**Background**

A builder of distribution equipment needs a compact package substation. It takes power from an 11 kV ring and supplies 433 V to housing blocks and small works. Network operators want it delivered complete and set down in a day. Sites are outdoors, beside public paths, with no room for a pit to catch spilt liquid.

**Goals**

- Rating 630 kVA, 50 Hz, with six outgoing 400 A circuits.
- The ring stays in service while the transformer is switched off. All switching is done from outside.
- Full load in air up to 40 °C, with total losses of at most 10 kW.
- The transformer goes dead if its enclosure is opened.
- Any main unit can be replaced by crane.
- Outer doors open at least 120°.
- Works cost below 40,000 euro, including bought switchgear.

**Constraints**

- 60 a year.
- At most 3400 long, 2550 wide and 2900 mm high, to travel on a normal lorry. At most 5.5 t, lifted complete with upright slings.
- Ring fault level 20 kA. Insulation for the 12 kV class with 75 kV impulse.
- IEC 62271-202: IP23, and a 20 J blow on the walls. An arc in the 11 kV switchgear must not blow towards people.
- Doors stay shut in gusts of 1 kPa.
- It stands on a flat concrete plinth over a covered cable trench. All outside cables enter from below: six single-core ring cables and six outgoing cables, each through an M63 gland.
- The maker has sheet metal, machining, welding, coating, coil winding and resin casting shops. Regular suppliers offer iron and light-alloy castings, forgings, extrusions, pressings, rubber and plastic mouldings, laminates and catalogue electrical equipment.

# The design

## What the ratings ask

Low-voltage current is 630,000/(√3 × 433) = 840 A, and 11 kV line current is 33 A. At 6% impedance, a low-voltage short circuit gives 840/0.06 = 14 kA. A lift at the mass limit, hanging on two of four slings with about 60% of the weight at the transformer's end, puts 32 kN on one. A 1 kPa gust pulls 1.8 kN on a 0.89 × 1.99 m door.

## Fitting three bays on a lorry

| Choice | Alternative | Why it loses |
|---|---|---|
| Cast resin transformer | Oil-filled | Needs a catch pit, and the site has no room for one |
| Transformer in a full-depth bay, panel and switchgear back to back | All three in a row | 1155 + 1350 + 1105 = 3610 mm, against 3190 left inside the roof's overhangs |
| Louvres and two fans | Louvres alone | Need more than 8 m² of louvred sheet, and the bay has 7.3 m² |
| Aluminium windings and main bars | Copper | About twice the mass for equal resistance, at a higher price per kilogram |

The coils are 1650 mm long over all three phases, so they lie along the 2100 depth. To their right the low-voltage panel faces front and the ring main unit faces rear. Each has its own pair of doors, and switching needs no entry.

## Core, coils and the air between them

The stepped core has 285 cm² gross, or 274 cm² of iron. At 1.65 T it gives 4.44 × 50 × 1.65 × 0.0274 = 10 V a turn: 1100 turns for 11 kV in delta, 25 for 250 V in star.

High-voltage strip is 15 mm² and low-voltage foil 900 × 0.8. Hot resistances are about 4.0 Ω and 1.28 mΩ a phase. Winding loss is 3 × (19.1² × 4.0 + 840² × 0.00128) = 7.1 kW. With stray and core losses I estimate 8.7 kW.

Bare terminal bolts keep 122 mm to their earthed brackets. The star leads have less: each passes 18 mm inside its cast coil's bore, with a barrier tube between, and crosses 40 mm above the coil. At 75 kV the 18 mm average 4.2 kV/mm, and air alone bears about 3, so tube and resin must hold. Their stress is to be worked out before release, and the impulse test must then prove both spots.

## Getting 8.7 kW out

The usual rule for unaided ventilation asks 0.18 × 8.7/√1.2 = 1.4 m² of inlet. The low hoods give 422 × 1404 mm² = 0.59 m². The high hoods and fan openings give 0.66 m². Two ceiling fans start at 90 °C winding temperature, an alarm follows at 140 and a trip at 150.

## Bars from transformer to feeders

Main bars are aluminium 80 × 10, at 840/800 = 1.05 A/mm². Inside the panel, space is short, so droppers and busbars are copper 50 × 10 at 1.7 A/mm². Feeder taps are copper 30 × 8, also 1.7 A/mm² at 400 A. Flexible links part the transformer's movement from the panel.

## Keeping people and arcs apart

Switches on both transformer doors and the 150 °C contact hold in the 11 kV breaker's undervoltage release. Opening either door breaks that circuit. The air circuit breaker has an undervoltage release on the same circuit, against a feed from the 433 V side; after a long outage it must be reclosed too. An arc in the ring main unit tears a 0.8 mm flap and goes down a 320 × 270 duct, which is grouted into the trench's mouth.

Each door lock drives two 10 mm rods through 28 mm. They end 23 mm past the sill's top face. The locking leaf also holds its neighbour's free edge, so a gust puts about 0.8 kN on each of its rods.

## Carrying and lifting the load

The transformer, about 2200 kg, stands on two 75 × 75 × 8 box bearers. Each sees 5.4 kN at 450 mm from its ends: 2.43 kN m over 34.7 cm³, at the tapped holes, is 70 MPa.

Each lifting strap is 70 × 10 with a 42 mm eye: 32 kN/280 mm² = 114 MPa, well inside S355. The long base channels couldn't do it alone. Hung from the corners, each puts 2.21 kN of the transformer's weight on the far strap. At a bolt hole 1.887 m from there, that makes 4.2 kN m, and the other 2.6 t, spread evenly over both channels, add 3.8. Over a channel's 19.8 cm³ these 8.0 kN m would be 404 MPa, and S235 yields at 235. So an 8 mm skirt of S355 is welded along each channel's open side and reaches down to the foot plates. Together they have 56 cm³ at the lower edge: 143 MPa, where S355 yields at 355. The base so carries every unit without the shell's help, and the kiosk grows no taller. The feet are bolted to the plinth by their outer holes, which the skirts leave free.

## Sixty a year: what each process asks

At this volume no sheet part repays a dedicated press tool. Folded parts keep constant sections, and holes are cut flat.

| Pieces | Material | Process |
|---|---|---|
| Base channels, bearers, legs | S235 | Sawn, drilled, welded |
| Sills, posts, heads | DC01, 3 mm | Cut, folded on the long brake |
| Walls, doors, roof | DC01, 2 mm | Cut and folded |
| Louvres | DC01, 1.5 mm | Hoods formed on the turret press |
| Lifting straps, skirts | S355 | Cut from plate |
| Core | Grain-oriented steel | Sheared, stacked |
| Windings | Aluminium | Wound |
| Coil castings, blocks, post insulators | Epoxy | Cast under vacuum |
| Main bars | Aluminium 6101-T6 | Sawn or bent, drilled, tinned at least where they meet copper |
| Panel bars | Copper | Sawn or bent, drilled, tinned at joints |
| Throat and combs round the bars | GPO-3 laminate | Sawn or cut |

The base channels are primed before the skirts close them. Large weldments don't repeat to a bolt hole's accuracy. The base is tapped through the sill's holes after welding, and so are the roof's nut strips, through the heads' holes at a trial fit. The roof has 6 mm of play round the straps.

Bought complete are the ring main unit, the 1250 A air circuit breaker, six 400 A breakers, relay, meter, fans, arresters, locks, hinges and seals.

## Order of assembly

1. Weld base, shell, roof and doors, then coat them.
2. Clamp the lower yoke, lower the coils over the limbs, lace in the top yoke and add the leads.
3. Build the panel. Bolt the shell to the base.
4. Lower in transformer, panel and ring main unit.
5. Fit the 11 kV cables, earths, bars and metering wires, then the panel's top.
6. Fit ceilings, roof and doors, complete the wiring and test.

The roof is held by 28 M8 bolts. With roof and ceilings off, every main unit lifts straight out once disconnected.

## Check against the brief

| Target | Verdict |
|---|---|
| 3400 × 2550 × 2900 mm | Met: 3060 × 2310 over the roof, 2590 over the lifting eyes |
| 5.5 t | To be weighed; estimate 4.8 t |
| Complete lift | Straps 114 MPa, base 143 MPa at its S355 skirts; base and shell need a proof lift |
| 630 kVA, six 400 A circuits | Sized for it; temperature rise to be tested |
| Full load at 40 °C | Missed without fans: bay air rises an estimated 22 K. With them, the airflow through the eaves' slots is to be worked out, then tested |
| Losses 10 kW | To be tested; estimate 8.7 kW |
| Ring stays live, switching from outside | Met: two ring switches and a separate transformer breaker |
| Dead when opened | Circuit provided that opens the 11 kV and the 433 V breaker, to be tested |
| Units replaceable by crane | Met: the 1650 mm of coils rise between door switches 1908 mm apart, and the panel passes its own switch, once unwired, by 26 mm |
| Doors 120° | Met: at least 164° |
| 20 kA, 75 kV impulse | To be tested, above all at the star leads |
| IP23, 20 J, 1 kPa | To be tested |
| Arc not towards people | Missed as yet: the pressure under the base isn't worked out, and a test must follow |
| M63 glands from below | Met: twelve holes |
| Set down in a day | Arrives complete; grouting, cabling and site tests are still to be timed |
| 40,000 euro | Not costed; aluminium conductors and folded sheet serve it, but suppliers' prices and shop hours must be added up before release |

Weak spots:

- A fan failure on a hot day means reducing load. Either a spare fan goes in or the buyer agrees to that; neither is settled.
- The yoke bolts' 21 mm holes raise flux density locally to about 1.9 T, so core loss needs measuring.
- A broken wire or dead power pack trips the supply. After a long outage, a button gives five minutes of battery power to reclose. The buyer is still to be asked whether such trips will do, or a second pack and circuit are needed.
- The meter door opens only 75° before its relay meets the post.

The gravest: arc safety depends on the site's covered trench and on the grouting. Steel skirts close the 115 mm gap between base and plinth all round, against gas that comes back up past the grout or the cables; the last 8 mm, as high as the foot plates, are packed with mortar on site. Such gas then presses on the skirts, on the floor with its gland plates and on the trench covers. That pressure is to be worked out, and each of these sized for it.

The model below doesn't have that sizing yet, and this holds up its release.

design.py (build123d, millimetres) builds the pieces and their assembly, and ends with product, the parts list, where each made piece names the folder of its shop programs. Its other words: bodies: what moves as one, the first standing still; joins: how the copies of a body hold; joints: a tree, each at 0 in the pose drawn; loops: pins that close a linkage; followers: pushed along until they touch; order: each copy with the way it comes from, and how far; show: about six seconds of the product at work; yearly: how many are made in a year; spec: the ratings, loads, sizes and flows of such a product; drives: what moves each axis; tools: tool points with their payload; harnesses: wires and cables with their ends, holds and runs, cut to length. Part 1 of 6:

FILE: design.py
"""Compact package substation: 630 kVA cast resin transformer, ring main unit and six-feeder panel in a steel kiosk."""
import math
from functools import cache

from build123d import *


# ---- Kiosk
WIDTH = 2850
DEPTH = 2100
END_X, FACE_Y = WIDTH / 2, DEPTH / 2
FRAME_T, SKIN_T, LIGHT_T = 3, 2, 1.5
LIGHT_R, EAVE_R = 2.5, 4  # inside radii of the long folds, which take a wider die
CLEAR = {4: 4.5, 5: 5.5, 6: 6.6, 8: 9, 10: 11, 12: 13.5, 16: 17.5}  # ISO 273 clearance holes
COARSE = {4: 0.7, 5: 0.8, 6: 1, 8: 1.25, 10: 1.5, 12: 1.75, 16: 2}  # ISO 261 pitches
PILOT = 3.8  # for tapping screws 4.8
EDGE = 0.5  # chamfer on turned pieces

# ---- Base
FOOT, FOOT_T, ANCHOR_PITCH, ANCHOR_D = 170, 8, 120, 18
FOOT_XS, FOOT_Y = (-1350, -240, 1350), 1035
LEG, LEG_WALL, LEG_XS = 50, 4, (-1373, -212, 1373)
BASE_Z, CHANNEL_H, CHANNEL_W, CHANNEL_T = 115, 75, 40, 8
BASE_TOP = BASE_Z + CHANNEL_H
FLOOR_T = 5
FLOOR_Z = BASE_TOP + FLOOR_T
FLOOR_X, FLOOR_Y = END_X - CHANNEL_W, FACE_Y - CHANNEL_W
PARTITION_X, CROSS_Y = -270, -200
BEARER_XS = (PARTITION_X, 340, 740, 1200)
BOX_BEARER_DX = 170
SILL_BOLT_IN = 20
SILL_BOLT_XS = (-1320, -1250, -1000, -750, -500, -350, -250, 0, 250, 500, 750, 1000, 1250, 1320)
SILL_BOLT_YS = (-450, 450)
SKIRT_T = 8

# ---- Shell
DOOR_Z, REBATE_H, REBATE_DEEP, LIP = 1275, 2000, 35, 30
SILL_TOP, HEAD_Z, EAVE_Z = DOOR_Z - REBATE_H / 2, DOOR_Z + REBATE_H / 2, 2380
RAIL_FLANGE = 38
POST_W, POST_DEEP = 140, 100
JAMB_X, MID_POST = END_X - POST_W, (-385, -225)
WALL_W, WALL_FLANGE = FACE_Y - POST_DEEP, 30
CEILING_Z, CEILING_H, CEILING_IN = HEAD_Z + FRAME_T, 35, 27
CEILING_UNDER = CEILING_Z + CEILING_H - LIGHT_T
CEILING_BOLT_YS, CEILING_BOLT_UP = (-850, -400, 250, 850), 13
STRAP_X, STRAP_W, STRAP_T, STRAP_TOP, STRAP_EYE = 1387, 70, 10, 2590, 42
STRAP_BOLT_ZS = (136, 169)
EARTH_X, EARTH_Z, EARTH_BAR, EARTH_OUT = -325, 407, (50, 6), 45
EARTH_TIE_Y, EARTH_TIE = 812, (50, 8)
EARTH_LAP_XS, EARTH_LAP_Y, EARTH_SLOT = (-165, -135), 545, (12, 56)
BUSHING_FLANGE, BUSHING_BOSS, BUSHING_BOLTS, BUSHING_T, BUSHING_OUT = (94, 112), (44, 86), (72, 90), 16, 10
BUSHING_SLOT, BUSHING_RS = (EARTH_BAR[1] + 0.6, EARTH_BAR[0] + 5), (6, 20, 3)  # corners of flange, boss and slot
CABLE_RAIL_X, CABLE_RAIL_ZS = WALL_FLANGE - END_X, (950, 1600)
STRUT, FLAT_RAIL, CLEAT_STUD = (40, 30, 4), (40, 10), 13
CLEAT_YS, CLEAT_OUT = ((-100, 220, 560), (-220, 340, 880)), 22
MV_CABLE_D, MV_HOLE_D, MV_HOLE_YS, MV_HOLE_Z = 26, 40, (80, 170, 260), 250
SWITCH_Z, SWITCH_TRAVEL, SWITCH_BODY = 2222, 5, (30, 55, 36)
FAN_D, FAN_H, FAN_PITCH, FAN_YS = 254, 89, 208, (-280, 280)
FAN_RIM_D, FAN_RIM_T, FAN_HOLE, FAN_BOX = 320, 3, 260, (30, 60, 30)

# ---- Roof
OVERHANG, FASCIA_H, HIP_IN, HIP_H, EAVE_TOP_W = 105, 55, 50, 43, 35
ROOF_Z = EAVE_Z + FASCIA_H + HIP_H
ROOF_FALL = 0.02
ROOF_X, ROOF_Y, SEAM_X = END_X + 45, FACE_Y + 45, -208
EAVE_OPEN = OVERHANG - HIP_IN - EAVE_TOP_W
LUG_XS, LUG_Y, LUG_W, LUG_H, LUG_T, LUG_EYE = (-1250, -530, 85, 1250), 1000, 50, 70, 6, 28
LUG_TONGUE = 30
RAFTER_T, RAFTER_H = 5, 55
ROOF_BOLT_OUT, NUT_STRIP = 23, (24, 8)
ROOF_BOLT_XS = tuple(228 * (k - 5.5) for k in range(12))
ROOF_BOLT_YS = (-400, 400)
COLLAR = (166, 80, 12)
WELD_PLAY = 6  # room between two weldments; the holes that join them are spotted through and tapped at the trial fit

# ---- Outer doors. A door's x runs from the jamb to its free edge, y inward, z from half height.
DOOR_H, DOOR_DEEP, HINGE_GAP = 1990, 30, 8
SEAL_SQUEEZE = 2
BAY_DOOR_EDGE, LEAF_EDGE = 895, 752
HINGE_AXIS, HINGE_ZS = (4, -8), (-885, -295, 295, 885)
CORNER_SWING, MIDDLE_SWING = 182, 164  # until a door meets the lifting strap, or the earth bar on the middle post
BAY_DOOR_OPEN, INNER_LEAF_OPEN, OUTER_LEAF_OPEN = 98.5, 91, 108.5
BAY_LOCK_X, LEAF_LOCK_X = 815, 680
CAM_R, CAM_Y, CAM_T, LINK_L, LINK_W, LINK_T, LINK_PLAY = 25, 18, 4, 113, 16, 3, 0.5
ROD_D, ROD_Y, ROD_L, ROD_HOLE, PIN_HOLE = 10, 17, 885, 10.6, 5.2
KEEP_SLOT, ROD_LEAD_IN, LOCK_FLATS = (20, 12), 3, 20
KEEP_Y = ROD_Y + (KEEP_SLOT[1] - ROD_D) / 2 - 0.1  # a shot rod bears on the slot's outer edge, and keeps the seal squeezed
GUIDE_ZS = (-805, -225, 225, 805)
STIFFENER_W, STIFFENER_H = 35, 20
LEAF_FRAME, BAY_FRAME = (160, 645), (210, 770)
LEAF_FRAME_Z, BAY_FRAME_Z = 910, 455
DOOR_VENT, DOOR_VENT_X, DOOR_VENT_Z = (600, 410), 487, 695
WALL_VENT, WALL_VENT_Z = (936, 700), -625  # with the doors, 0.59 m2 of inlet
OUTLET_VENT, OUTLET_VENT_Z = (936, 784), 583  # with the fans, the outlets have 1.1 times the area of the inlets
VENT_RIM = 28
LOUVRE, LOUVRE_PITCH, SCREEN_SLOT, SCREEN_PITCH = (168, 17, 10.5), (176, 20), 10, 14
DOOR_WINDOW, DOOR_WINDOW_AT = (304, 584), (388, 387)
WALL_WINDOW, WALL_WINDOW_Y = (520, 270), 305
WINDOW_R, GASKET_LIP, GASKET_WEB, PANE_T = 32, 8, 5, 4
WINDOW_GUARD, GUARD_SLOT, GUARD_BAR = (580, 310, 13), (96, 11), 3
TAB_L, TAB_H, TAB_T, TAB_IN, TAB_DOWN, TAB_EYE = 52, 34, 4, 12, 160, 14
TAB_FOOT, TAB_R = 30, 5
BOND_X, BOND_Z, BOSS_H = 100, 895, 10
MONITOR_BOX, MONITOR_AT = (266, 266, 146), (490, 730)

# ---- Transformer: Dyn1, 1.65 T, 6% impedance. Its x and y count from the middle limb.
TRAFO_X, COIL_Z = -820, 1110
LV_TURNS, HV_TURNS, TURN_VOLTS, LV_AMPS, LV_FOIL, HV_STRIP = 25, 1100, 10, 840, (900, 0.8), (6, 2.5)
HV_TAP_TURNS = 55  # more or fewer at the outer taps, 5%
LIMB_PITCH = 560
LIMB_YS = (-LIMB_PITCH, 0, LIMB_PITCH)
YOKE_DZ = 660
PACKETS = ((190, 62), (175, 96), (155, 126), (130, 152), (105, 170), (85, 180))  # plate width, stack
CORE_HALF = PACKETS[-1][1] / 2
CLAMP_DX, CLAMP_H, CLAMP_W, CLAMP_T, CLAMP_Y = 110, 150, 65, 8, 765
END_ROD_Y, END_ROD_DZS = 700, (-6, 40)
YOKE_ROD_Y, YOKE_BOLT_L, JACK_SCREW_L = LIMB_PITCH / 2, 260, 40
END_PLATE_T, END_HOLE_DZS = 10, (10, 36)
FLITCH, FLITCH_PIN_D, FLITCH_PIN_DZ, FLITCH_PIN_X = (50, 8), 25, 35, CORE_HALF + 2
HV_R, HV_BORE_R, HV_H, HV_PAD_X, HV_PAD_W, HV_SECTIONS = 265, 200, 960, 275, 110, 12
HV_WINDING_R, HV_SECTION_H, HV_SECTION_PITCH = (205, 237), 65, 76
LV_RS, LV_H, LV_FLAT = (130, 143, 155, 167), 1000, 123
BARRIER_R, BARRIER_T, BARRIER_SEAT = 185, 3, 15
TERMINAL_DZ, TAP_PITCH, INSERT_L, INSERT_D, TAP_INSERT_D = 380, 40, 30, 24, 16
INSERT_TAPPED, INSERT_DRILLED, TAP_LINK_T = 20, 23.5, 4
BLOCK_ANGLE, BLOCK_R, BLOCK_W, BLOCK_H, BLOCK_HEAD = 50, 228, 50, 90, 66
PRESSURE_T, BLOCK_TONGUE, BLOCK_PLAY, JACK_BAR = 10, 12, 1.5, (25, 12)
PAD_T, PAD_SQUEEZE = 12, 3
CUSHION_T = YOKE_DZ - CLAMP_H / 2 - HV_H / 2 - BLOCK_H
SKID, SKID_Z, SKID_BOLT_DX, MOUNT_T, STOOL_T = (590, 160, 12), 338, 265, 10, 6
SKID_TOP = SKID_Z + SKID[2]
FOOT_BOLT_DX, FOOT_BOLT_DY = 147, 40
BRACKET_X, BRACKET_TOP, BRACKET_W, BRACKET_T, INSULATOR_Z = 250, 1823, 70, 6, 1780
INSULATOR_L, ARRESTER_X, ARRESTER_H, ARRESTER_STUD = 130, 220, 160, 20
ARRESTER_TOP = BRACKET_TOP + ARRESTER_H - 8
HV_PLATE, HV_PLATE_PITCH = (40, 140, 5), 52
LUG_PALM_T, LUG_BARREL_AT, LUG_ANGLE, LUG_FLOOR = 4, (22, 7), 45, 10
CABLE_LUG = (52, 9.5)
LINK_ROD_D, LINK_BEND_R, SHORT_LINK_OUT, LONG_LINK_OUT = 12, 24, 47, 120
LINK_SLEEVE_T, LINK_BARE = 3, 27  # sleeved rods of two phases need 55 of air at 12 kV
BAR_W, BAR_T, BAR_PITCH = 80, 10, 40  # DIN 43673 bar end 80
LEAD_R, BAR_R = 15, 25  # bends of the soft winding leads and of the hard bars
RISER_X, STAR_X, LINK_Z, NEUTRAL_Y, NEUTRAL_TOP = 196, 290, 2050, -660, 2145
STAR_BRACKET_YS, STAR_BRACKET_T = (-380, 380), 8
NEUTRAL_LINK_Z, NEUTRAL_STAY_Z = 1945, 1200
STANDOFF_L, RISER_STANDOFF_L, RISER_STANDOFF_Z, STANDOFF_STUD = 40, 70, 1800, 10
STRIP, EARTH_STRAP_DX, DOWN_BAR_DX = (25, 4), 225, 270
FLOOR_STRIP_X = -1355
FLOOR_CLEATS = [(TRAFO_X - BOX_BEARER_DX, y) for y in MV_HOLE_YS]
CLAMP_TOP = COIL_Z + YOKE_DZ + CLAMP_H / 2
CLAMP_LUG, CLAMP_LUG_EYE, CLAMP_LUG_Y = (80, 60, 10), 30, 420
SLEEVE_D, SLEEVE_T, SLEEVE_HOLE, YOKE_HOLE, YOKE_WASHER = 20, 3, 20.5, 21, (36, 4)
CORE_STRAP, CORE_STRAP_AT, CORE_STRAP_END = (20, 1), (135, -340), (PACKETS[-2][1] / 2, 10)  # its end in x, and above the yoke's middle
SENSOR_D, SENSOR_L, SENSOR_ANGLE = 6, 120, 28
SENSOR_BOX, SENSOR_BOX_AT, SENSOR_BOX_SCREW_DY = (60, 80, 55), (142, 700), 50

# ---- Low-voltage panel
PANEL_X0, FEEDER_PITCH, FEEDERS = -110, 225, 6
PANEL_W = FEEDERS * FEEDER_PITCH
PANEL_X1, PANEL_X = PANEL_X0 + PANEL_W, PANEL_X0 + PANEL_W / 2
FEEDER_XS = tuple(PANEL_X0 + FEEDER_PITCH * (k + 0.5) for k in range(FEEDERS))
PANEL_Z0, PANEL_Z1 = 308, 1806
PANEL_DOOR_Y, PANEL_DOOR_DEEP, PANEL_Y0 = -880, 19, -860
PANEL_Y1 = -252
PANEL_IN_W, PANEL_IN_Y = PANEL_W - 2 * SKIN_T, PANEL_Y0 + SKIN_T
DOOR_LAP, LATCH_IN, LATCH_REACH, LATCH_HOLE, PANEL_HINGE_AXIS = 14, 30, 26, (20.2, 18.2), (-4.5, 3)
POST_SWING, FEEDER_SWING = 112, 125  # until a door comes to the middle post and its earth bond, or to its neighbour's latch
FEEDER_DOOR_W, FEEDER_DOOR_Z, UPPER_DOOR_Z = 212, (316, 1297), (1320, 1803)
ACB_DOOR_X, METER_DOOR_X = (FEEDER_XS[0] - FEEDER_DOOR_W / 2, 426), (447, FEEDER_XS[-1] + FEEDER_DOOR_W / 2)
FEEDER_LATCH_ZS, UPPER_LATCH_ZS = (342, 803, 1268), (1343, 1770)
HANDLE_Z, FEEDER_LAMP_Z, FEEDER_LAMP_DX, DANGER_Z, DANGER = 925, 1219, 34, 778, (85, 90, 1)
HANDLE_HOLE, HANDLE_SCREW_DZ = 34, 27
DEVICE_HOLE, METER_CUTOUT = 22.5, 92  # IEC 60947-5-1 22 mm hole; IEC 61554 cutout 96
METER_AT, SELECTOR_ATS, LEGEND_AT, LEGEND = (605, 1680), ((573, 1552), (636, 1552)), (834, 1555), (140, 24, 3)
RELAY_AT, RELAY_CUTOUT, TEST_BLOCK_AT, TEST_BLOCK_CUTOUT = (1095, 1638), (124, 180), (1100, 1390), (130, 40)
RELAY_SCREWS, TEST_BLOCK_SCREW_DX = (100, 200), 76
LAMP_X, LAMP_PITCH, LAMP_Z = 558, 55, 1380
CIRCUIT_TAG, FEEDER_TAG_AT, LAMP_TAG_Z = (70, 16, 1.5), (-62, 1270), 1408
DEVICE_TAG, DEVICE_TAG_ZS, HOOTER_TAG_UP = (48, 12, 1.5), (1608, 1505, 1340), 58  # under meter, relay and test block
SOCKET, SOCKET_AT, SOCKET_SCREWS = (60, 80, 160), (-810, 650), 120
ACB_AT, ACB_CUTOUT, ACB_LEVER_X, ACB_LEVER_Z = (188, 1494), (312, 266), 250, 1385
ACB_X, ACB_Y, ACB_TOP, SHELF_Z = (-70, 350), (-850, -630), 1690, 1322
ACB_FEET = [(x, y) for x in (ACB_X[0] - 16, ACB_X[1] + 16) for y in (-765, -700)]
POLE_XS, BLADE_T, ENTRY_Z, ENTRY_BOLT_Y = (-20, 65, 150, 235), 15, 1600, -600  # N, L1, L2, L3
OUTLET_Z, OUTLET_BOLT_YS = 1432, (-605, -565)
ENTRY_YS, DROP_X = (-530, -455, -380, -305), -445
BRACE_L, BRACE_X, BRACE_Y = ENTRY_YS[1] - ENTRY_YS[0] - BAR_T, DROP_X + 67, -80  # spacers between the link bars
FUSE_HOLDER, FUSE_Y = (40, 26, 70), -520
THROAT_Y, THROAT, THROAT_T, COMB_T = sum(ENTRY_YS) / 4, (285, 280), 15, 10
THROAT_SCREWS = [(THROAT_Y + a * (THROAT[0] + THROAT_T) / 2, ENTRY_Z + b * 100) for a in (-1, 1) for b in (-1, 1)]
CT_XS = (-85, 0, 85, 170)
BUS_W, BUS_T, BUS_R, BUS_Y, BUS_ZS = 50, 10, 12, -540, (620, 1220, 1120, 1020)  # N, then phases at 100 centres
BUS_RAIL_XS, RAIL_BEARER_ZS, PE_Z = (-80, 350, 780, 1210), (520, 1290), EARTH_Z
BUS_STANDOFF_L, DROPPER_Y = 60, BUS_Y + 60
BUS_RAIL_Y = BUS_Y + BUS_T + BUS_STANDOFF_L
PE_Y = BUS_RAIL_Y - BUS_T
EARTH_LINK_Y = PE_Y - EARTH_BAR[1] / 2
TAP_W, TAP_T, TAP_R = 30, 8, 10
MCCB, MCCB_Y, MCCB_POLE, MCCB_TERMINAL, MCCB_SCREWS = (140, 110, 256), -680, 45, (26, 112), (45, 160)
BREAKER_PLATE, SPREADER, SPREADER_PITCH = (240, 6), (36, 55, 8), 60
SHROUD_W, SHROUD_T, SHROUD_Y, SHROUD_TOP, SHROUD_SCREW_Z = 180, 2, -55, 355, 80
LOAD_COVER_H, SHAFT_NECK = 145, 8
BAR_BARRIER_Z, BAR_WAY_Y, BLADE_WINDOW = 810, BUS_Y - 40, ((-65, 290), (1390, 1670))
SOCKET_WAY = 28  # through the breaker plate to the joint of the lowest busbar
TIE_RAIL_Z, BACK_VENT, BACK_VENT_ZS = 480, (6, 80), (460, 1720)
CONTROL_Y, DIN_RAIL_AT, DIN_RAIL_L, DIN_RAIL_SCREWS = -640, (830, 1470), 650, 325
DIVIDER_X = (ACB_DOOR_X[1] + METER_DOOR_X[0]) / 2
EYE_IN, EYE_YS = 45, (PANEL_Y0 + 25, PANEL_Y1 - 17)
LIFTING_BAR = (25, 20)
EYES = [(x, y) for x in (PANEL_X0 + EYE_IN, PANEL_X1 - EYE_IN) for y in EYE_YS]
BACK_SCREWS = [(x, z) for x in (PANEL_X0 + 16, PANEL_X1 - 16) for z in (400, 1045, 1690)]
PLINTH_FLANGE = 45
PANEL_BOLTS = [(x, y) for x in (PANEL_X0 - 24, PANEL_X1 + 24) for y in (PANEL_Y0 + 110, PANEL_Y1 - 110)]
HOOTER_BOX, HOOTER_AT = (136, 140, 80), (574, -830)
CONDUIT_HOLE, CONDUIT_AT = 24, (-770, 1770)
LV_GLAND_PLATE, LV_GLAND_Y, GLAND_HOLE = (1250, 150), -720, 63.4  # gland hole M63, for feeder and ring cables

# ---- Ring main unit. Its y counts from its front, which looks to the rear.
RMU_WAYS, RMU_Y, RMU_Z0, RMU_TOP = (-30, 405, 740, 1075), 800, 390, 2017
RMU_DEEP, RMU_BOX_DEEP = 750, 350
RMU_COVER_Z, RMU_FASCIA_Z = (772, 1333), (1380, 1744)
RMU_X, RMU_W = (RMU_WAYS[0] + RMU_WAYS[-1]) / 2, RMU_WAYS[-1] - RMU_WAYS[0]
WAY_XS = tuple((a + b) / 2 for a, b in zip(RMU_WAYS, RMU_WAYS[1:]))
RMU_SHAFT_XS, RMU_SHAFT_Z, RMU_FLAP_TOP = (293, 672, 1007), 1520, 1587
RMU_DOOR, RMU_DOOR_XS, RMU_DOOR_Z = (295, 200, 20), (700, 1035), 1890
CONE_PITCH, CONE_Z, ELBOW_Y, ELBOW_DOWN = 95, 1180, 130, 260
STAND_W, STAND_T = 60, 4
RMU_BOLTS = [(RMU_X + a * (RMU_W / 2 - 50), RMU_Y - y) for a in (-1, 1) for y in (55, RMU_DEEP - 55)]
RING_PLATE = (680, 150)
RING_Y = RMU_Y - RMU_BOX_DEEP + ELBOW_Y
ELBOW_D, ELBOW_GRIP, RMU_CLEAT_Z, SCREEN_BOLT_DX = 46, 0.75, 720, 45
ARC_DUCT, ARC_DUCT_AT, ARC_DUCT_Z, FLAP_T = (320, 270), (540, 290), (3, RMU_Z0 - 1), 0.8

# ---- Control wiring
LACING = {"Short": (100, 10, 3), "Medium": (700, 16, 5), "Long": (1200, 20, 6)}  # span, width and thickness
LACING_OUT, LACING_FOOT = 33, 25
HEAD_LACING_Z = HEAD_Z - LIP / 2
TIE_PITCH, TRUNK_Y = 150, 378
# Against condensation in the switchgear bay: x and z on the cross partition, and width, height and depth.
BAY_HEATING = {"Bay heater": ((-175, 497), (100, 190, 45)), "Bay thermostat": ((-206, 1295), (50, 72, 36)), "Heater switch": ((-58, 1295), (50, 72, 36))}
EAR, EAR_T, HEATING_LOOM_X, HEATING_INLET = 20, 3, -132, (-150, 2140)
BAY_LAMP, BAY_LAMP_X, BAY_LAMP_Y, BAY_LAMP_SCREWS = (350, 32, 30), 560, 900, 300
MONITOR_DEEP, MONITOR_INLET_D, MONITOR_INLET_Y, HEATER = 70, 28, 100, (38, 50, 98)
TERMINALS_X, CONTROL_BREAKER_X, BRANCH_XS, SOCKET_BREAKER_X, HEATER_X = 630, 770, (807, 825, 843), 871, 1100
MODULE_W, POWER_PACK, POWER_PACK_X, CONTROL_EARTH_X = 17.8, (110, 110, 110), 955, -5
START_BUTTON_D, START_BUTTON_H, START_BUTTON_Z = 12, 3, -38
FEEDER_LOOM_Y, FEEDER_LOOM_AT, FEEDER_BOND_AT, METER_BOND_AT = -790, (590, -765), (20, 1170), (930, 1400)
ACB_LOOM_AT, BAR_LOOM_AT, HOOTER_LEAD_DY = (-720, 1740), (520, 1720), 60
HOOTER_LEAD_AT = (HOOTER_AT[0], HOOTER_AT[1] + HOOTER_LEAD_DY)

CUT = Mode.SUBTRACT
ORIGIN = ((0, 0),)
X, Y, Z = Vector(1, 0, 0), Vector(0, 1, 0), Vector(0, 0, 1)


# ======== Features. Each sketches square to an axis (X: y, z; Y: x, z; Z: x, y) and extrudes over a span of it.

def both(half):
    return (-half, half)


def grid(across, up, at=(0, 0)):
    """The four corners of a hole pattern."""
    return [(at[0] + a, at[1] + b) for a in both(across / 2) for b in both(up / 2)]


def row(count, pitch):
    return [pitch * (k - (count - 1) / 2) for k in range(count)]


def core_size(d, pitch=None):
    """The drill for a tapped hole."""
    return round(d - (pitch or COARSE[d]) + 0.01, 1)


def prism(axis, span, sketch, mode=Mode.ADD, centres=ORIGIN):
    plane, way = {"X": (Plane.YZ, X), "Y": (Plane.XZ, Y), "Z": (Plane.XY, Z)}[axis]
    start = Pos(way * min(span)) * plane.location
    faces = [face.moved(start * Pos(*at)) for face in sketch.faces() for at in centres]
    extrude(faces, max(span) - min(span), dir=way, mode=mode)


def pad(axis, span, size, centres=ORIGIN, r=0, mode=Mode.ADD):
    with BuildSketch() as sketch:
        RectangleRounded(*size, r) if r else Rectangle(*size)
    prism(axis, span, sketch.sketch, mode, centres)


def window(axis, span, size, centres=ORIGIN, r=0):
    pad(axis, span, size, centres, r, CUT)


def boss(axis, span, d, centres=ORIGIN, mode=Mode.ADD):
    with BuildSketch() as sketch:
        Circle(d / 2)
    prism(axis, span, sketch.sketch, mode, centres)


def holes(axis, span, d, centres=ORIGIN):
    boss(axis, span, d, centres, CUT)


def block(xs, ys, zs, mode=Mode.ADD):
    pad("Z", zs, (abs(xs[1] - xs[0]), abs(ys[1] - ys[0])), [(sum(xs) / 2, sum(ys) / 2)], mode=mode)


def outline(points):
    """A closed sketch through points; a third number rounds that corner."""
    with BuildSketch() as sketch:
        with BuildLine():
            Polyline([p[:2] for p in points], close=True)
        make_face()
        for x, y, r in (p for p in points if len(p) == 3):
            fillet(sketch.vertices().sort_by_distance((x, y, 0))[0], r)
    return sketch.sketch


def hexagon(flats):
    with BuildSketch() as sketch:
        RegularPolygon(flats / 2, 6, major_radius=False)
    return sketch.sketch


def double_d(d, flats):
    """A circle with two flats, against turning."""
    with BuildSketch() as sketch:
        Circle(d / 2)
        Rectangle(flats, d, mode=Mode.INTERSECT)
    return sketch.sketch


def turned(points, mode=Mode.ADD):
    """Revolves a profile of (radius, z) about z."""
    revolve(outline(points).moved(Plane.XZ.location), Axis.Z, mode=mode)


def folded(points, t, r=None):
    """The section of a strip bent along points, with its metal on the right and inside radius r (t if left out)."""
    r = r or t
    spots = [Vector(*p) for p in points]
    ways = [(b - a).normalized() for a, b in zip(spots, spots[1:])]
    near, far = [], []
    for spot, before, after in zip(spots, [ways[0], *ways], [*ways, ways[-1]]):
        other = spot + (before + after).cross(Z) * (t / (1 + before.dot(after)))
        turn = before.cross(after).Z
        radii = ((), ()) if abs(turn) < 1e-9 else ((r,), (r + t,)) if turn > 0 else ((r + t,), (r,))
        near.append((spot.X, spot.Y, *radii[0]))
        far.append((other.X, other.Y, *radii[1]))
    return outline(near + far[::-1])


def channel(high, wide, t):
    """A rolled channel: its back on the second axis, its flanges along the first."""
    h = high / 2
    return outline([(0, -h), (wide, -h), (wide, t - h), (t, t - h), (t, h - t), (wide, h - t), (wide, h), (0, h)])


def trough(wide, deep, t, r=None):
    """A folded U, its back on the first axis."""
    return folded([(wide / 2, deep), (wide / 2, 0), (-wide / 2, 0), (-wide / 2, deep)], t, r)


def aim(at, z, x=None):
    """A place whose z points along z."""
    return Plane(origin=at, x_dir=x, z_dir=z).location


def pan(wide, high, deep, t, at=Location(), r=None):
    """A sheet with four flanges folded up, relieved at the bends and meeting corner to corner."""
    gap, bend = 0.2, t + (r or t)
    with BuildPart() as part:
        prism("Y", both(high / 2 - bend), trough(wide, deep, t, r))
        prism("X", both(wide / 2 - bend), trough(high, deep, t, r))
        pad("Z", (bend, deep), (t, high - 2 * (t + gap)), [(x, 0) for x in both((wide - t) / 2)])
        pad("Z", (bend, deep), (wide - 2 * (t + gap), t), [(0, y) for y in both((high - t) / 2)])
    return part.part.moved(at)


def plate(wide, long, t, d=0, centres=ORIGIN, r=0):
    """A flat piece on z = 0, with holes of one size."""
    with BuildPart() as part:
        pad("Z", (0, t), (wide, long), r=r)
        if d:
            holes("Z", (0, t), d, centres)
    return part.part


def mirrored(shape, about=Plane.XZ):
    with BuildPart() as part:
        mirror(shape, about)
    return part.part


def barbs(half, y, wide):
    """Two snap barbs on the faces at x = +-half, which catch behind a sheet at y."""
    for s in (-1, 1):
        prism("Z", both(wide / 2), outline([(s * (half - 1), y), (s * (half + 0.8), y), (s * half, y + 6), (s * (half - 1), y + 6)]))


# ======== Standard parts

HEX = {6: (10, 4, 5.2), 8: (13, 5.3, 6.8), 10: (16, 6.4, 8.4), 12: (18, 7.5, 10.8), 16: (24, 10, 14.8)}  # flats, head, nut
PAN_HEAD = {4: (8, 3.1), 4.8: (9.1, 4), 5: (9.5, 3.7), 6: (12, 4.6)}


@cache
def make_bolt(d, length):
    flats, head, _ = HEX[d]
    with BuildPart() as part:
        prism("Z", (0, head), hexagon(flats))
        boss("Z", (-length, 0), d)
    return part.part


@cache
def make_nut(d):
    flats, _, high = HEX[d]
    with BuildPart() as part:
        prism("Z", (0, high), hexagon(flats))
        holes("Z", (0, high), d)
    return part.part


@cache
def make_lock_nut(d):
    flats, _, high = HEX[d]
    with BuildPart() as part:
        add(make_nut(d))
        turned([(d / 2, high), (0.47 * flats, high), (0.4 * flats, high + 0.3 * d), (d / 2, high + 0.3 * d)])
    return part.part


WASHER = {6: (14, 1.5), 8: (18, 2), 10: (23, 2.5), 12: (29, 3)}  # DIN 6796, pressed flat


@cache
def make_washer_nut(d):
    across, t = WASHER[d]
    with BuildPart() as part:
        turned([(CLEAR[d] / 2, 0), (across / 2, 0), (across / 2, t), (CLEAR[d] / 2, t)])
        add(make_nut(d).moved(Pos(0, 0, t)))
    return part.part


@cache
def make_washer_bolt(d, length):
    across, t = WASHER[d]
    with BuildPart() as part:
        boss("Z", (0, t), across)
        add(make_bolt(d, length).moved(Pos(0, 0, t)))
    return part.part


@cache
def make_screw(d, length):
    across, head = PAN_HEAD[d]
    with BuildPart() as part:
        turned([(0, -length), (d / 2, -length), (d / 2, 0), (across / 2, 0), (across / 2, head / 2), (0.3 * across, head), (0, head)])
        for size in ((d, 1), (1, d)):
            window("Z", (head / 2, head), size)
    return part.part


@cache
def make_rivet(grip):
    d, across, head = 5, 8.7, 3
    with BuildPart() as part:
        turned([(0, head), (d / 2, head - 0.7), (across / 2, 0), (d / 2, 0), (d / 2, -grip), (across / 2, -grip), (d / 2, 0.7 - grip - head), (0, -grip - head)])
    return part.part


@cache
def make_ring_nut():
    with BuildPart() as part:
        prism("Y", (0, 5), hexagon(27))
        holes("Y", (0, 5), 22)
    return part.part


def grommet(hole, t, bore=0):
    """A rubber plug or grommet in a sheet from z = -t to 0."""
    r = hole / 2
    with BuildPart() as part:
        turned([(bore / 2, 3), (r + 4, 3), (r + 4, 0), (r, 0), (r, -t), (r + 0.8, -t), (r - 1, -t - 4), (bore / 2, -t - 4)])
    return part.part


@cache
def make_gland_plug():
    return grommet(GLAND_HOLE, FRAME_T)


@cache
def make_cable_grommet():
    return grommet(MV_HOLE_D, SKIN_T, MV_CABLE_D)


@cache
def make_conduit_grommet():
    return grommet(CONDUIT_HOLE, SKIN_T, 16)


@cache
def make_shelf_grommet():
    return grommet(CONDUIT_HOLE, FRAME_T, 16)


@cache
def make_monitor_grommet():
    return grommet(MONITOR_INLET_D, LIGHT_T, 21)


# ======== Base

@cache
def make_foot_plate():
    return plate(FOOT, FOOT, FOOT_T, ANCHOR_D, grid(ANCHOR_PITCH, ANCHOR_PITCH), r=3)


@cache
def make_leg():
    with BuildPart() as part:
        pad("Z", (0, BASE_Z - FOOT_T), (LEG, LEG), r=2 * LEG_WALL)
        window("Z", (0, BASE_Z), (LEG - 2 * LEG_WALL,) * 2, r=LEG_WALL)
    return part.part


def skirt(half):
    """Closes a base channel's open side, and the gap below it down to the height of the foot plates."""
    with BuildPart() as part:
        block(both(half), (-SKIRT_T, 0), (FOOT_T, BASE_TOP - SKIRT_T / 2))
    return part.part


@cache
def make_side_skirt():
    """Deepens a long base channel for the lift. Its upper corners make room for the lifting straps."""
    half = END_X + SKIRT_T
    with BuildPart() as part:
        add(skirt(half))
        for s in (-1, 1):
            block((s * (STRAP_X - STRAP_W / 2 - WELD_PLAY), s * half), (-SKIRT_T, 0), (BASE_Z, BASE_TOP), CUT)
    return part.part


@cache
def make_end_skirt():
    return skirt(FACE_Y)


def base_channel(half, bolts=()):
    with BuildPart() as part:
        prism("X", both(half), channel(CHANNEL_H, CHANNEL_W, CHANNEL_T))
        if bolts:
            holes("Z", (0, CHANNEL_H), 8, [(x, CHANNEL_W - SILL_BOLT_IN) for x in bolts])
    return part.part


@cache
def make_rear_base_channel():
    return base_channel(END_X, SILL_BOLT_XS)


@cache
def make_front_base_channel():
    return mirrored(make_rear_base_channel())


@cache
def make_end_base_channel():
    return base_channel(FLOOR_Y, SILL_BOLT_YS)


@cache
def make_floor_bearer():
    return base_channel(FLOOR_Y)


@cache
def make_transformer_bearer():
    with BuildPart() as part:
        pad("Y", both(FLOOR_Y), (CHANNEL_H, CHANNEL_H), r=2 * CHANNEL_T)
        window("Y", both(FLOOR_Y), (CHANNEL_H - 2 * CHANNEL_T,) * 2, r=CHANNEL_T)
        holes("Z", (-CHANNEL_H, 0), 10, [(0, y) for y in both(FLOOR_Y - 40)])  # vents
        holes("Z", (0, CHANNEL_H), 8, [(0, y) for _, y in FLOOR_CLEATS])
    return part.part


@cache
def make_strap_block():
    with BuildPart() as part:
        pad("Y", (0, CHANNEL_W - CHANNEL_T), (STRAP_W, CHANNEL_H - 2 * CHANNEL_T))
        holes("Y", (0, CHANNEL_W), 16, [(0, z - BASE_Z - CHANNEL_H / 2) for z in STRAP_BOLT_ZS])
    return part.part


DOWN_BAR_Y, EARTH_TIE_TOP = CLAMP_Y + END_PLATE_T + CLAMP_T, FLOOR_Z + EARTH_TIE[1]
FLOOR_EARTHS = [(TRAFO_X - EARTH_STRAP_DX, -EARTH_TIE_Y), (TRAFO_X + EARTH_STRAP_DX, EARTH_TIE_Y), (TRAFO_X - DOWN_BAR_DX, EARTH_TIE_Y)]
FLOOR_EARTHS += [(FLOOR_STRIP_X, y) for y in both(EARTH_TIE_Y)]
LV_GLAND_SCREWS = [(x, y) for x in row(3, 2 * FEEDER_PITCH) for y in both(LV_GLAND_PLATE[1] / 2 - 12)]
RING_SCREWS = grid(RING_PLATE[0] - 24, RING_PLATE[1] - 24)
RING_HOLES = [(x + dx - RMU_WAYS[2], 0) for x in WAY_XS[1:] for dx in row(3, CONE_PITCH)]


@cache
def make_transformer_floor():
    with BuildPart() as part:
        block((-FLOOR_X, PARTITION_X), both(FLOOR_Y), (0, FLOOR_T))
        holes("Z", (0, FLOOR_T), CLEAR[10], FLOOR_EARTHS)
        holes("Z", (0, FLOOR_T), CLEAR[8], FLOOR_CLEATS)
    return part.part


@cache
def make_panel_floor():
    through = (0, FLOOR_T)
    with BuildPart() as part:
        block((PARTITION_X, FLOOR_X), (-FLOOR_Y, CROSS_Y), through)
        window("Z", through, (LV_GLAND_PLATE[0] - 30, LV_GLAND_PLATE[1] - 50), [(PANEL_X, LV_GLAND_Y)], 10)
        holes("Z", through, 5, [(PANEL_X + x, LV_GLAND_Y + y) for x, y in LV_GLAND_SCREWS])
        holes("Z", through, CLEAR[12], PANEL_BOLTS)
    return part.part


@cache
def make_switchgear_floor():
    through = (0, FLOOR_T)
    with BuildPart() as part:
        block((PARTITION_X, FLOOR_X), (CROSS_Y, FLOOR_Y), through)
        window("Z", through, (RING_PLATE[0] - 50, RING_PLATE[1] - 50), [(RMU_WAYS[2], RING_Y)], 10)
        holes("Z", through, 5, [(RMU_WAYS[2] + x, RING_Y + y) for x, y in RING_SCREWS])
        window("Z", through, [v + 2 * FRAME_T + 0.2 for v in ARC_DUCT], [ARC_DUCT_AT])
    return part.part


@cache
def make_arc_duct():
    """Two of these lead the gas of an internal arc from the ring main unit through the floor into the covered cable trench.
    Their foot is grouted into its mouth, so that no gas comes out under the base."""
    x, y = (v / 2 for v in ARC_DUCT)
    with BuildPart() as part:
        prism("Z", ARC_DUCT_Z, folded([(-x, -y), (x, -y), (x, y + FRAME_T)], FRAME_T))
    return part.part


@cache
def make_relief_flap():
    """Closes the top of the arc duct. Four narrow bridges tear, and it folds down inside the duct."""
    x, y, slit, bridge = ARC_DUCT[0] / 2 - 6, ARC_DUCT[1] / 2 - 6, 1, 2
    with BuildPart() as part:
        pad("Z", (0, FLAP_T), [v + 2 * FRAME_T for v in ARC_DUCT], r=2 * FRAME_T)
        window("Z", (0, FLAP_T), (slit, 2 * y), [(u, 0) for u in both(x + slit / 2)])
        window("Z", (0, FLAP_T), ((2 * x - 4 * bridge) / 3, slit), [(u, slit / 2 - y) for u in row(3, (2 * x - bridge) / 3)])
    return part.part


@cache
def make_earth_tie():
    """Crosses the transformer's floor, takes its earth straps, and rises to the main earth bar."""
    (wide, t), lap = EARTH_TIE, EARTH_X - EARTH_BAR[1] / 2
    with BuildPart() as part:
        prism("Y", both(wide / 2), folded([(FLOOR_STRIP_X - 20, EARTH_TIE_TOP), (lap - t, EARTH_TIE_TOP), (lap - t, EARTH_Z + EARTH_BAR[0] / 2)], t, TAP_R))
        holes("Z", (FLOOR_Z, EARTH_TIE_TOP), 8, sorted({(x, 0) for x, _ in FLOOR_EARTHS}))
        holes("X", (lap - t, lap), CLEAR[10], [(0, EARTH_Z)])
    return part.part


def gland_plate(size, screws, centres):
    with BuildPart() as part:
        add(plate(*size, FRAME_T, CLEAR[5], screws, r=5))
        holes("Z", (0, FRAME_T), GLAND_HOLE, centres)
    return part.part


@cache
def make_feeder_gland_plate():
    return gland_plate(LV_GLAND_PLATE, LV_GLAND_SCREWS, [(x - PANEL_X, 0) for x in FEEDER_XS])


@cache
def make_ring_gland_plate():
    return gland_plate(RING_PLATE, RING_SCREWS, RING_HOLES)


@cache
def make_stool():
    """A U-beam under each skid, drawn on its back."""
    with BuildPart() as part:
        prism("X", both(SKID[0] / 2), trough(SKID[1], SKID_Z - MOUNT_T - FLOOR_Z, STOOL_T, 8))
        holes("Z", (0, STOOL_T), CLEAR[16], [(x, 0) for x in both(SKID_BOLT_DX)])
    return part.part


@cache
def make_switchgear_stand():
    high, back = RMU_Z0 - FLOOR_Z, 25 - STAND_W
    with BuildPart() as part:
        prism("X", both(RMU_W / 2), folded([(25, 0), (back, 0), (back, high), (25, high)], STAND_T, 5))
        holes("Z", (high - STAND_T, high), CLEAR[12], [(x - RMU_X, 0) for x, _ in RMU_BOLTS[::2]])
    return part.part


# ======== Shell. Rails and posts have y = 0 on the outer face and y inward.

POST_SPANS = ((-END_X, LIP - JAMB_X), (MID_POST[0] - LIP, MID_POST[1] + LIP), (JAMB_X - LIP, END_X))
FRONT_KEEPS = (BAY_LOCK_X - JAMB_X, JAMB_X - LEAF_LOCK_X)
REAR_KEEPS = (BAY_LOCK_X - JAMB_X, MID_POST[1] + LEAF_LOCK_X)
SILL_H, HEAD_H = SILL_TOP - BASE_TOP, EAVE_Z - HEAD_Z - FRAME_T


def sill(keeps):
    with BuildPart() as part:
        prism("X", both(END_X - FRAME_T), folded([(RAIL_FLANGE, 0), (0, 0), (0, SILL_H), (REBATE_DEEP, SILL_H), (REBATE_DEEP, SILL_H + LIP)], FRAME_T))
        for span in POST_SPANS:
            block(span, (REBATE_DEEP - FRAME_T, POST_DEEP), (SILL_H / 2, SILL_H + LIP), CUT)
        holes("Z", (0, FRAME_T), CLEAR[8], [(x, SILL_BOLT_IN) for x in SILL_BOLT_XS])
        window("Z", (SILL_H / 2, SILL_H), KEEP_SLOT, [(x, KEEP_Y) for x in keeps], 3)
    return part.part


@cache
def make_front_sill():
    return sill(FRONT_KEEPS)


@cache
def make_rear_sill():
    return mirrored(sill(REAR_KEEPS))


def head(keeps):
    with BuildPart() as part:
        prism("X", both(END_X - FRAME_T), folded([(REBATE_DEEP, -LIP), (REBATE_DEEP, 0), (0, 0), (0, HEAD_H), (-RAIL_FLANGE, HEAD_H)], FRAME_T))
        for span in POST_SPANS:
            block(span, (REBATE_DEEP - FRAME_T, POST_DEEP), (-LIP, HEAD_H / 2), CUT)
        for s in (-1, 1):
            block((s * (STRAP_X - STRAP_W / 2 - 2), s * END_X), both(RAIL_FLANGE), (HEAD_H - FRAME_T, HEAD_H + FRAME_T), CUT)
        holes("Z", (HEAD_H, HEAD_H + FRAME_T), CLEAR[8], [(x, -ROOF_BOLT_OUT) for x in ROOF_BOLT_XS])
        window("Z", (0, FRAME_T), KEEP_SLOT, [(x, KEEP_Y) for x in keeps], 3)
    return part.part


@cache
def make_front_head():
    return head(FRONT_KEEPS)


@cache
def make_rear_head():
    return mirrored(head(REAR_KEEPS))


def end_rail(points, top, bolts, bolt_z):
    """An end wall's rail; its flanges stop short of the long rails, whose ends its face closes."""
    with BuildPart() as part:
        prism("X", both(FACE_Y - RAIL_FLANGE), folded(points, FRAME_T))
        block(both(FACE_Y), (0, FRAME_T), (2 * FRAME_T, top - 2 * FRAME_T))
        holes("Z", (bolt_z, bolt_z + FRAME_T), CLEAR[8], bolts)
    return part.part


@cache
def make_end_sill():
    return end_rail([(RAIL_FLANGE, 0), (0, 0), (0, SILL_H), (RAIL_FLANGE, SILL_H)], SILL_H, [(y, SILL_BOLT_IN) for y in SILL_BOLT_YS], 0)


@cache
def make_end_head():
    return end_rail([(RAIL_FLANGE, 0), (0, 0), (0, HEAD_H), (-RAIL_FLANGE, HEAD_H)], HEAD_H + FRAME_T, [(y, -ROOF_BOLT_OUT) for y in ROOF_BOLT_YS], HEAD_H)


@cache
def make_corner_post():
    section = [(POST_W + LIP, REBATE_DEEP), (POST_W, REBATE_DEEP), (POST_W, 0), (0, 0), (0, POST_DEEP), (WALL_FLANGE, POST_DEEP)]
    with BuildPart() as part:
        prism("Z", both(REBATE_H / 2), folded(section, FRAME_T))
    return part.part


@cache
def make_front_middle_post():
    (left, right), at = MID_POST, (EARTH_X, EARTH_Z - DOOR_Z)
    section = [(right + LIP, REBATE_DEEP), (right, REBATE_DEEP), (right, 0), (left, 0), (left, REBATE_DEEP), (left - LIP, REBATE_DEEP)]
    with BuildPart() as part:
        prism("Z", both(REBATE_H / 2), folded(section, FRAME_T))
        window("Y", (0, FRAME_T), [v + 1 for v in BUSHING_BOSS], [at], BUSHING_RS[1] + 0.5)
        holes("Y", (0, FRAME_T), CLEAR[8], grid(*BUSHING_BOLTS, at))
    return part.part


@cache
def make_rear_middle_post():
    return mirrored(make_front_middle_post())


@cache
def make_lifting_strap():
    """For upright slings from a spreader frame."""
    half, foot = STRAP_W / 2, BASE_Z + 2
    with BuildPart() as part:
        prism("Y", (-STRAP_T, 0), outline([(-half, foot), (half, foot), (half, STRAP_TOP, 14), (-half, STRAP_TOP, 14)]))
        holes("Y", (-STRAP_T, 0), STRAP_EYE, [(0, STRAP_TOP - 40)])
        holes("Y", (-STRAP_T, 0), CLEAR[16], [(0, z) for z in STRAP_BOLT_ZS])
    return part.part


def vent_opening(size, at):
    window("Y", (0, SKIN_T), [v - 2 * VENT_RIM for v in size], [at], 5)


@cache
def make_plain_wall():
    with BuildPart() as part:
        add(pan(WALL_W, REBATE_H, WALL_FLANGE, SKIN_T, aim((0, 0, 0), Y, X)))
    return part.part


@cache
def make_vented_wall():
    with BuildPart() as part:
        add(make_plain_wall())
        vent_opening(WALL_VENT, (0, WALL_VENT_Z))
        vent_opening(OUTLET_VENT, (0, OUTLET_VENT_Z))
        window("Y", (0, SKIN_T), WALL_WINDOW, [(WALL_WINDOW_Y - WALL_W / 2, 0)], WINDOW_R)
    return part.part


@cache
def make_rear_vented_wall():
    return mirrored(make_vented_wall(), Plane.YZ)


def vent_field(size, rise=LOUVRE_PITCH[1]):
    xs, zs = (row((length - 2 * VENT_RIM) // pitch, pitch) for length, pitch in zip(size, (LOUVRE_PITCH[0], rise)))
    return [(x, z) for x in xs for z in zs]


def louvre_panel(size):
    """Punched hoods, open downward, on the outside of a door or wall."""
    long, wide, high = LOUVRE
    with BuildPart() as hood:
        prism("X", both(long / 2), outline([(0, -wide / 2), (0, wide / 2), (-high, -wide / 2)]))
        prism("Z", both(wide / 2), outline([(-long / 2, 0), (high - long / 2, -high), (long / 2 - high, -high), (long / 2, 0)]), Mode.INTERSECT)
    with BuildPart() as part:
        pad("Y", (-LIGHT_T, 0), size)
        for y, mode in ((-LIGHT_T, Mode.ADD), (0, CUT)):
            with Locations(*[(x, y, z) for x, z in vent_field(size)]):
                add(hood.part, mode=mode)
    return part.part


def screen(size):
    """A slotted guard behind the louvres, stiffened by its folded edges."""
    with BuildPart() as part:
        prism("X", both(size[0] / 2), folded([(12, -size[1] / 2), (0, -size[1] / 2), (0, size[1] / 2), (12, size[1] / 2)], LIGHT_T))
        window("Y", (0, LIGHT_T), (LOUVRE[0], SCREEN_SLOT), vent_field(size, SCREEN_PITCH))
    return part.part


@cache
def make_wall_louvre():
    return louvre_panel(WALL_VENT)


@cache
def make_wall_screen():
    return screen(WALL_VENT)


@cache
def make_outlet_louvre():
    return louvre_panel(OUTLET_VENT)


@cache
def make_outlet_screen():
    return screen(OUTLET_VENT)


@cache
def make_door_louvre():
    return louvre_panel(DOOR_VENT)


@cache
def make_door_screen():
    return screen(DOOR_VENT)


PANE_SPAN = ((SKIN_T - PANE_T) / 2, (SKIN_T + PANE_T) / 2)


def window_gasket(size):
    """A glazing rubber with one groove for the sheet and one for the pane."""
    body = (PANE_SPAN[0] - 3, PANE_SPAN[1] + 3)
    with BuildPart() as part:
        for span, grow, mode in (((body[0], 0), GASKET_LIP, Mode.ADD), ((0, SKIN_T), 0, Mode.ADD), ((SKIN_T, body[1]), GASKET_LIP, Mode.ADD),
                                 (PANE_SPAN, -GASKET_WEB, CUT), (body, -2 * GASKET_WEB, CUT)):
            pad("Y", span, [v + 2 * grow for v in size], r=WINDOW_R + grow, mode=mode)
    return part.part


def pane(size):
    with BuildPart() as part:
        pad("Y", PANE_SPAN, [v - 2 * GASKET_WEB for v in size], r=WINDOW_R - GASKET_WEB)
    return part.part


@cache
def make_wall_gasket():
    return window_gasket(WALL_WINDOW)


@cache
def make_wall_pane():
    return pane(WALL_WINDOW)


@cache
def make_window_guard():
    """Welded behind a wall window: it backs the pane against a blow, and keeps fingers out if the pane is gone."""
    (wide, high, deep), (long, slot) = WINDOW_GUARD, GUARD_SLOT
    with BuildPart() as part:
        prism("X", both(wide / 2), trough(high, deep, SKIN_T))
        window("Z", (0, SKIN_T), GUARD_SLOT, [(x, y) for x in row(5, long + GUARD_BAR) for y in row(18, slot + GUARD_BAR)])
    return part.part


@cache
def make_door_gasket():
    return window_gasket(DOOR_WINDOW)


@cache
def make_door_pane():
    return pane(DOOR_WINDOW)

def partition_half():
    """The rear half of the wall beside the transformer; its tongue reaches into the middle post."""
    face = -SKIN_T / 2
    with BuildPart() as part:
        prism("Z", (FLOOR_Z, CEILING_Z), folded([(WALL_FLANGE, 0), (face, 0), (face, FLOOR_Y)], SKIN_T))
        block(both(face), (FLOOR_Y, FACE_Y - FRAME_T), (SILL_TOP + 1, HEAD_Z - 1))
        block(both(face), (2 * SKIN_T, FLOOR_Y), (CEILING_Z, CEILING_Z + CEILING_H))
        window("X", both(SKIN_T), EARTH_SLOT, [(-EARTH_LINK_Y, EARTH_Z)], 3)
        holes("X", both(SKIN_T), CONDUIT_HOLE, [(-CONDUIT_AT[0], SWITCH_Z)])
    return part.part


@cache
def make_front_partition():
    with BuildPart() as part:
        mirror(partition_half(), Plane.XZ)
        window("X", both(SKIN_T), THROAT, [(THROAT_Y, ENTRY_Z)], 5)
        holes("X", both(SKIN_T), CONDUIT_HOLE, [HEATING_INLET])
        holes("X", both(SKIN_T), CLEAR[6], THROAT_SCREWS + [(y, CEILING_Z + CEILING_BOLT_UP) for y in CEILING_BOLT_YS[:2]])
    return part.part


@cache
def make_rear_partition():
    with BuildPart() as part:
        add(partition_half())
        holes("X", both(SKIN_T), MV_HOLE_D, [(y, MV_HOLE_Z) for y in MV_HOLE_YS])
        window("X", both(SKIN_T), (MV_HOLE_YS[2] - MV_HOLE_YS[0], 3), [(MV_HOLE_YS[1], MV_HOLE_Z)])  # slit against eddy currents
        holes("X", both(SKIN_T), CLEAR[6], [(y, CEILING_Z + CEILING_BOLT_UP) for y in CEILING_BOLT_YS[2:]])
    return part.part


BAY_X0 = PARTITION_X + SKIN_T / 2
CROSS_W, CROSS_Z = (FLOOR_X - BAY_X0) / 2, (FLOOR_Z + CEILING_Z) / 2
FILLER_W = END_X - SKIN_T - FLOOR_X


@cache
def make_cross_partition():
    with BuildPart() as part:
        add(pan(CROSS_W, CEILING_Z - FLOOR_Z, WALL_FLANGE, SKIN_T))
    return part.part


HEATING_SCREWS = [(x, z + dz) for (x, z), (_, high, _) in BAY_HEATING.values() for dz in both((high + EAR) / 2)]


@cache
def make_heater_partition():
    """The half of the cross partition that carries the switchgear bay's heating."""
    with BuildPart() as part:
        add(make_cross_partition())
        holes("Z", (0, SKIN_T), PILOT, [(x - BAY_X0 - CROSS_W / 2, z - CROSS_Z) for x, z in HEATING_SCREWS])
    return part.part


@cache
def make_partition_filler():
    with BuildPart() as part:
        prism("Y", both(REBATE_H / 2 - 2 * SKIN_T), trough(FILLER_W, WALL_FLANGE, SKIN_T))
    return part.part


def ceiling(xs, ys, bolt_x, bolt_ys):
    """A tray that stands on the heads by its flanges and is bolted to the partition."""
    with BuildPart() as part:
        add(pan(xs[1] - xs[0], ys[1] - ys[0], CEILING_H, LIGHT_T, aim((sum(xs) / 2, sum(ys) / 2, CEILING_H), -Z, X), LIGHT_R))
        holes("X", (bolt_x - SKIN_T, bolt_x + SKIN_T), CLEAR[6], [(y, CEILING_BOLT_UP) for y in bolt_ys])
    return part.part


@cache
def make_transformer_ceiling():
    side, top = PARTITION_X - SKIN_T / 2, (CEILING_H - LIGHT_T, CEILING_H)
    with BuildPart() as part:
        add(ceiling((CEILING_IN - END_X, side), both(FACE_Y - CEILING_IN), side, CEILING_BOLT_YS))
        holes("Z", top, FAN_HOLE, [(TRAFO_X, y) for y in FAN_YS])
        holes("Z", top, PILOT, [p for y in FAN_YS for p in grid(FAN_PITCH, FAN_PITCH, (TRAFO_X, y))])
    return part.part


def lit_ceiling(s, bolt_ys):
    """Over the front (-1) or rear (1) switchgear bay."""
    with BuildPart() as part:
        add(ceiling((BAY_X0, END_X - CEILING_IN), sorted((s * (FACE_Y - CEILING_IN), CROSS_Y - WALL_FLANGE / 2)), BAY_X0, bolt_ys))
        holes("Z", (0, CEILING_H), PILOT, [(BAY_LAMP_X + x, s * BAY_LAMP_Y) for x in both(BAY_LAMP_SCREWS / 2)])
    return part.part


@cache
def make_panel_ceiling():
    return lit_ceiling(-1, CEILING_BOLT_YS[:2])


@cache
def make_switchgear_ceiling():
    return lit_ceiling(1, CEILING_BOLT_YS[2:])


@cache
def make_fan_case():
    """A wall ring with its guard and terminal box below the ceiling, so that it is changed from inside the bay."""
    rim, bore = (-FAN_RIM_T, 0), FAN_D - 24
    with BuildPart() as part:
        turned([(bore / 2, -FAN_RIM_T), (FAN_RIM_D / 2, -FAN_RIM_T), (FAN_RIM_D / 2, 0), (FAN_D / 2, 0), (FAN_D / 2, FAN_H), (bore / 2, FAN_H)])
        for r in range(15, bore // 2 - 5, 11):
            ring(r, r + 2, rim)
        for size in ((FAN_D - 10, 8), (8, FAN_D - 10)):
            pad("Z", (FAN_H - 8, FAN_H), size)
            pad("Z", rim, size)
        boss("Z", (FAN_H - 20, FAN_H), 90)
        boss("Z", (25, FAN_H), 12)
        pad("Z", (-FAN_BOX[2], 0), FAN_BOX[:2], [((FAN_RIM_D - FAN_BOX[0]) / 2, 0)], 4)
        holes("Z", rim, CLEAR[5], grid(FAN_PITCH, FAN_PITCH))
    return part.part


@cache
def make_fan_rotor():
    with BuildPart() as part:
        boss("Z", (12, FAN_H - 20.2), 90)
        with PolarLocations(75, 5):
            with Locations(Location((0, 0, 40), (35, 0, 0))):
                Box(70, 50, 2)
        holes("Z", (24.8, FAN_H), 12.1)
    return part.part
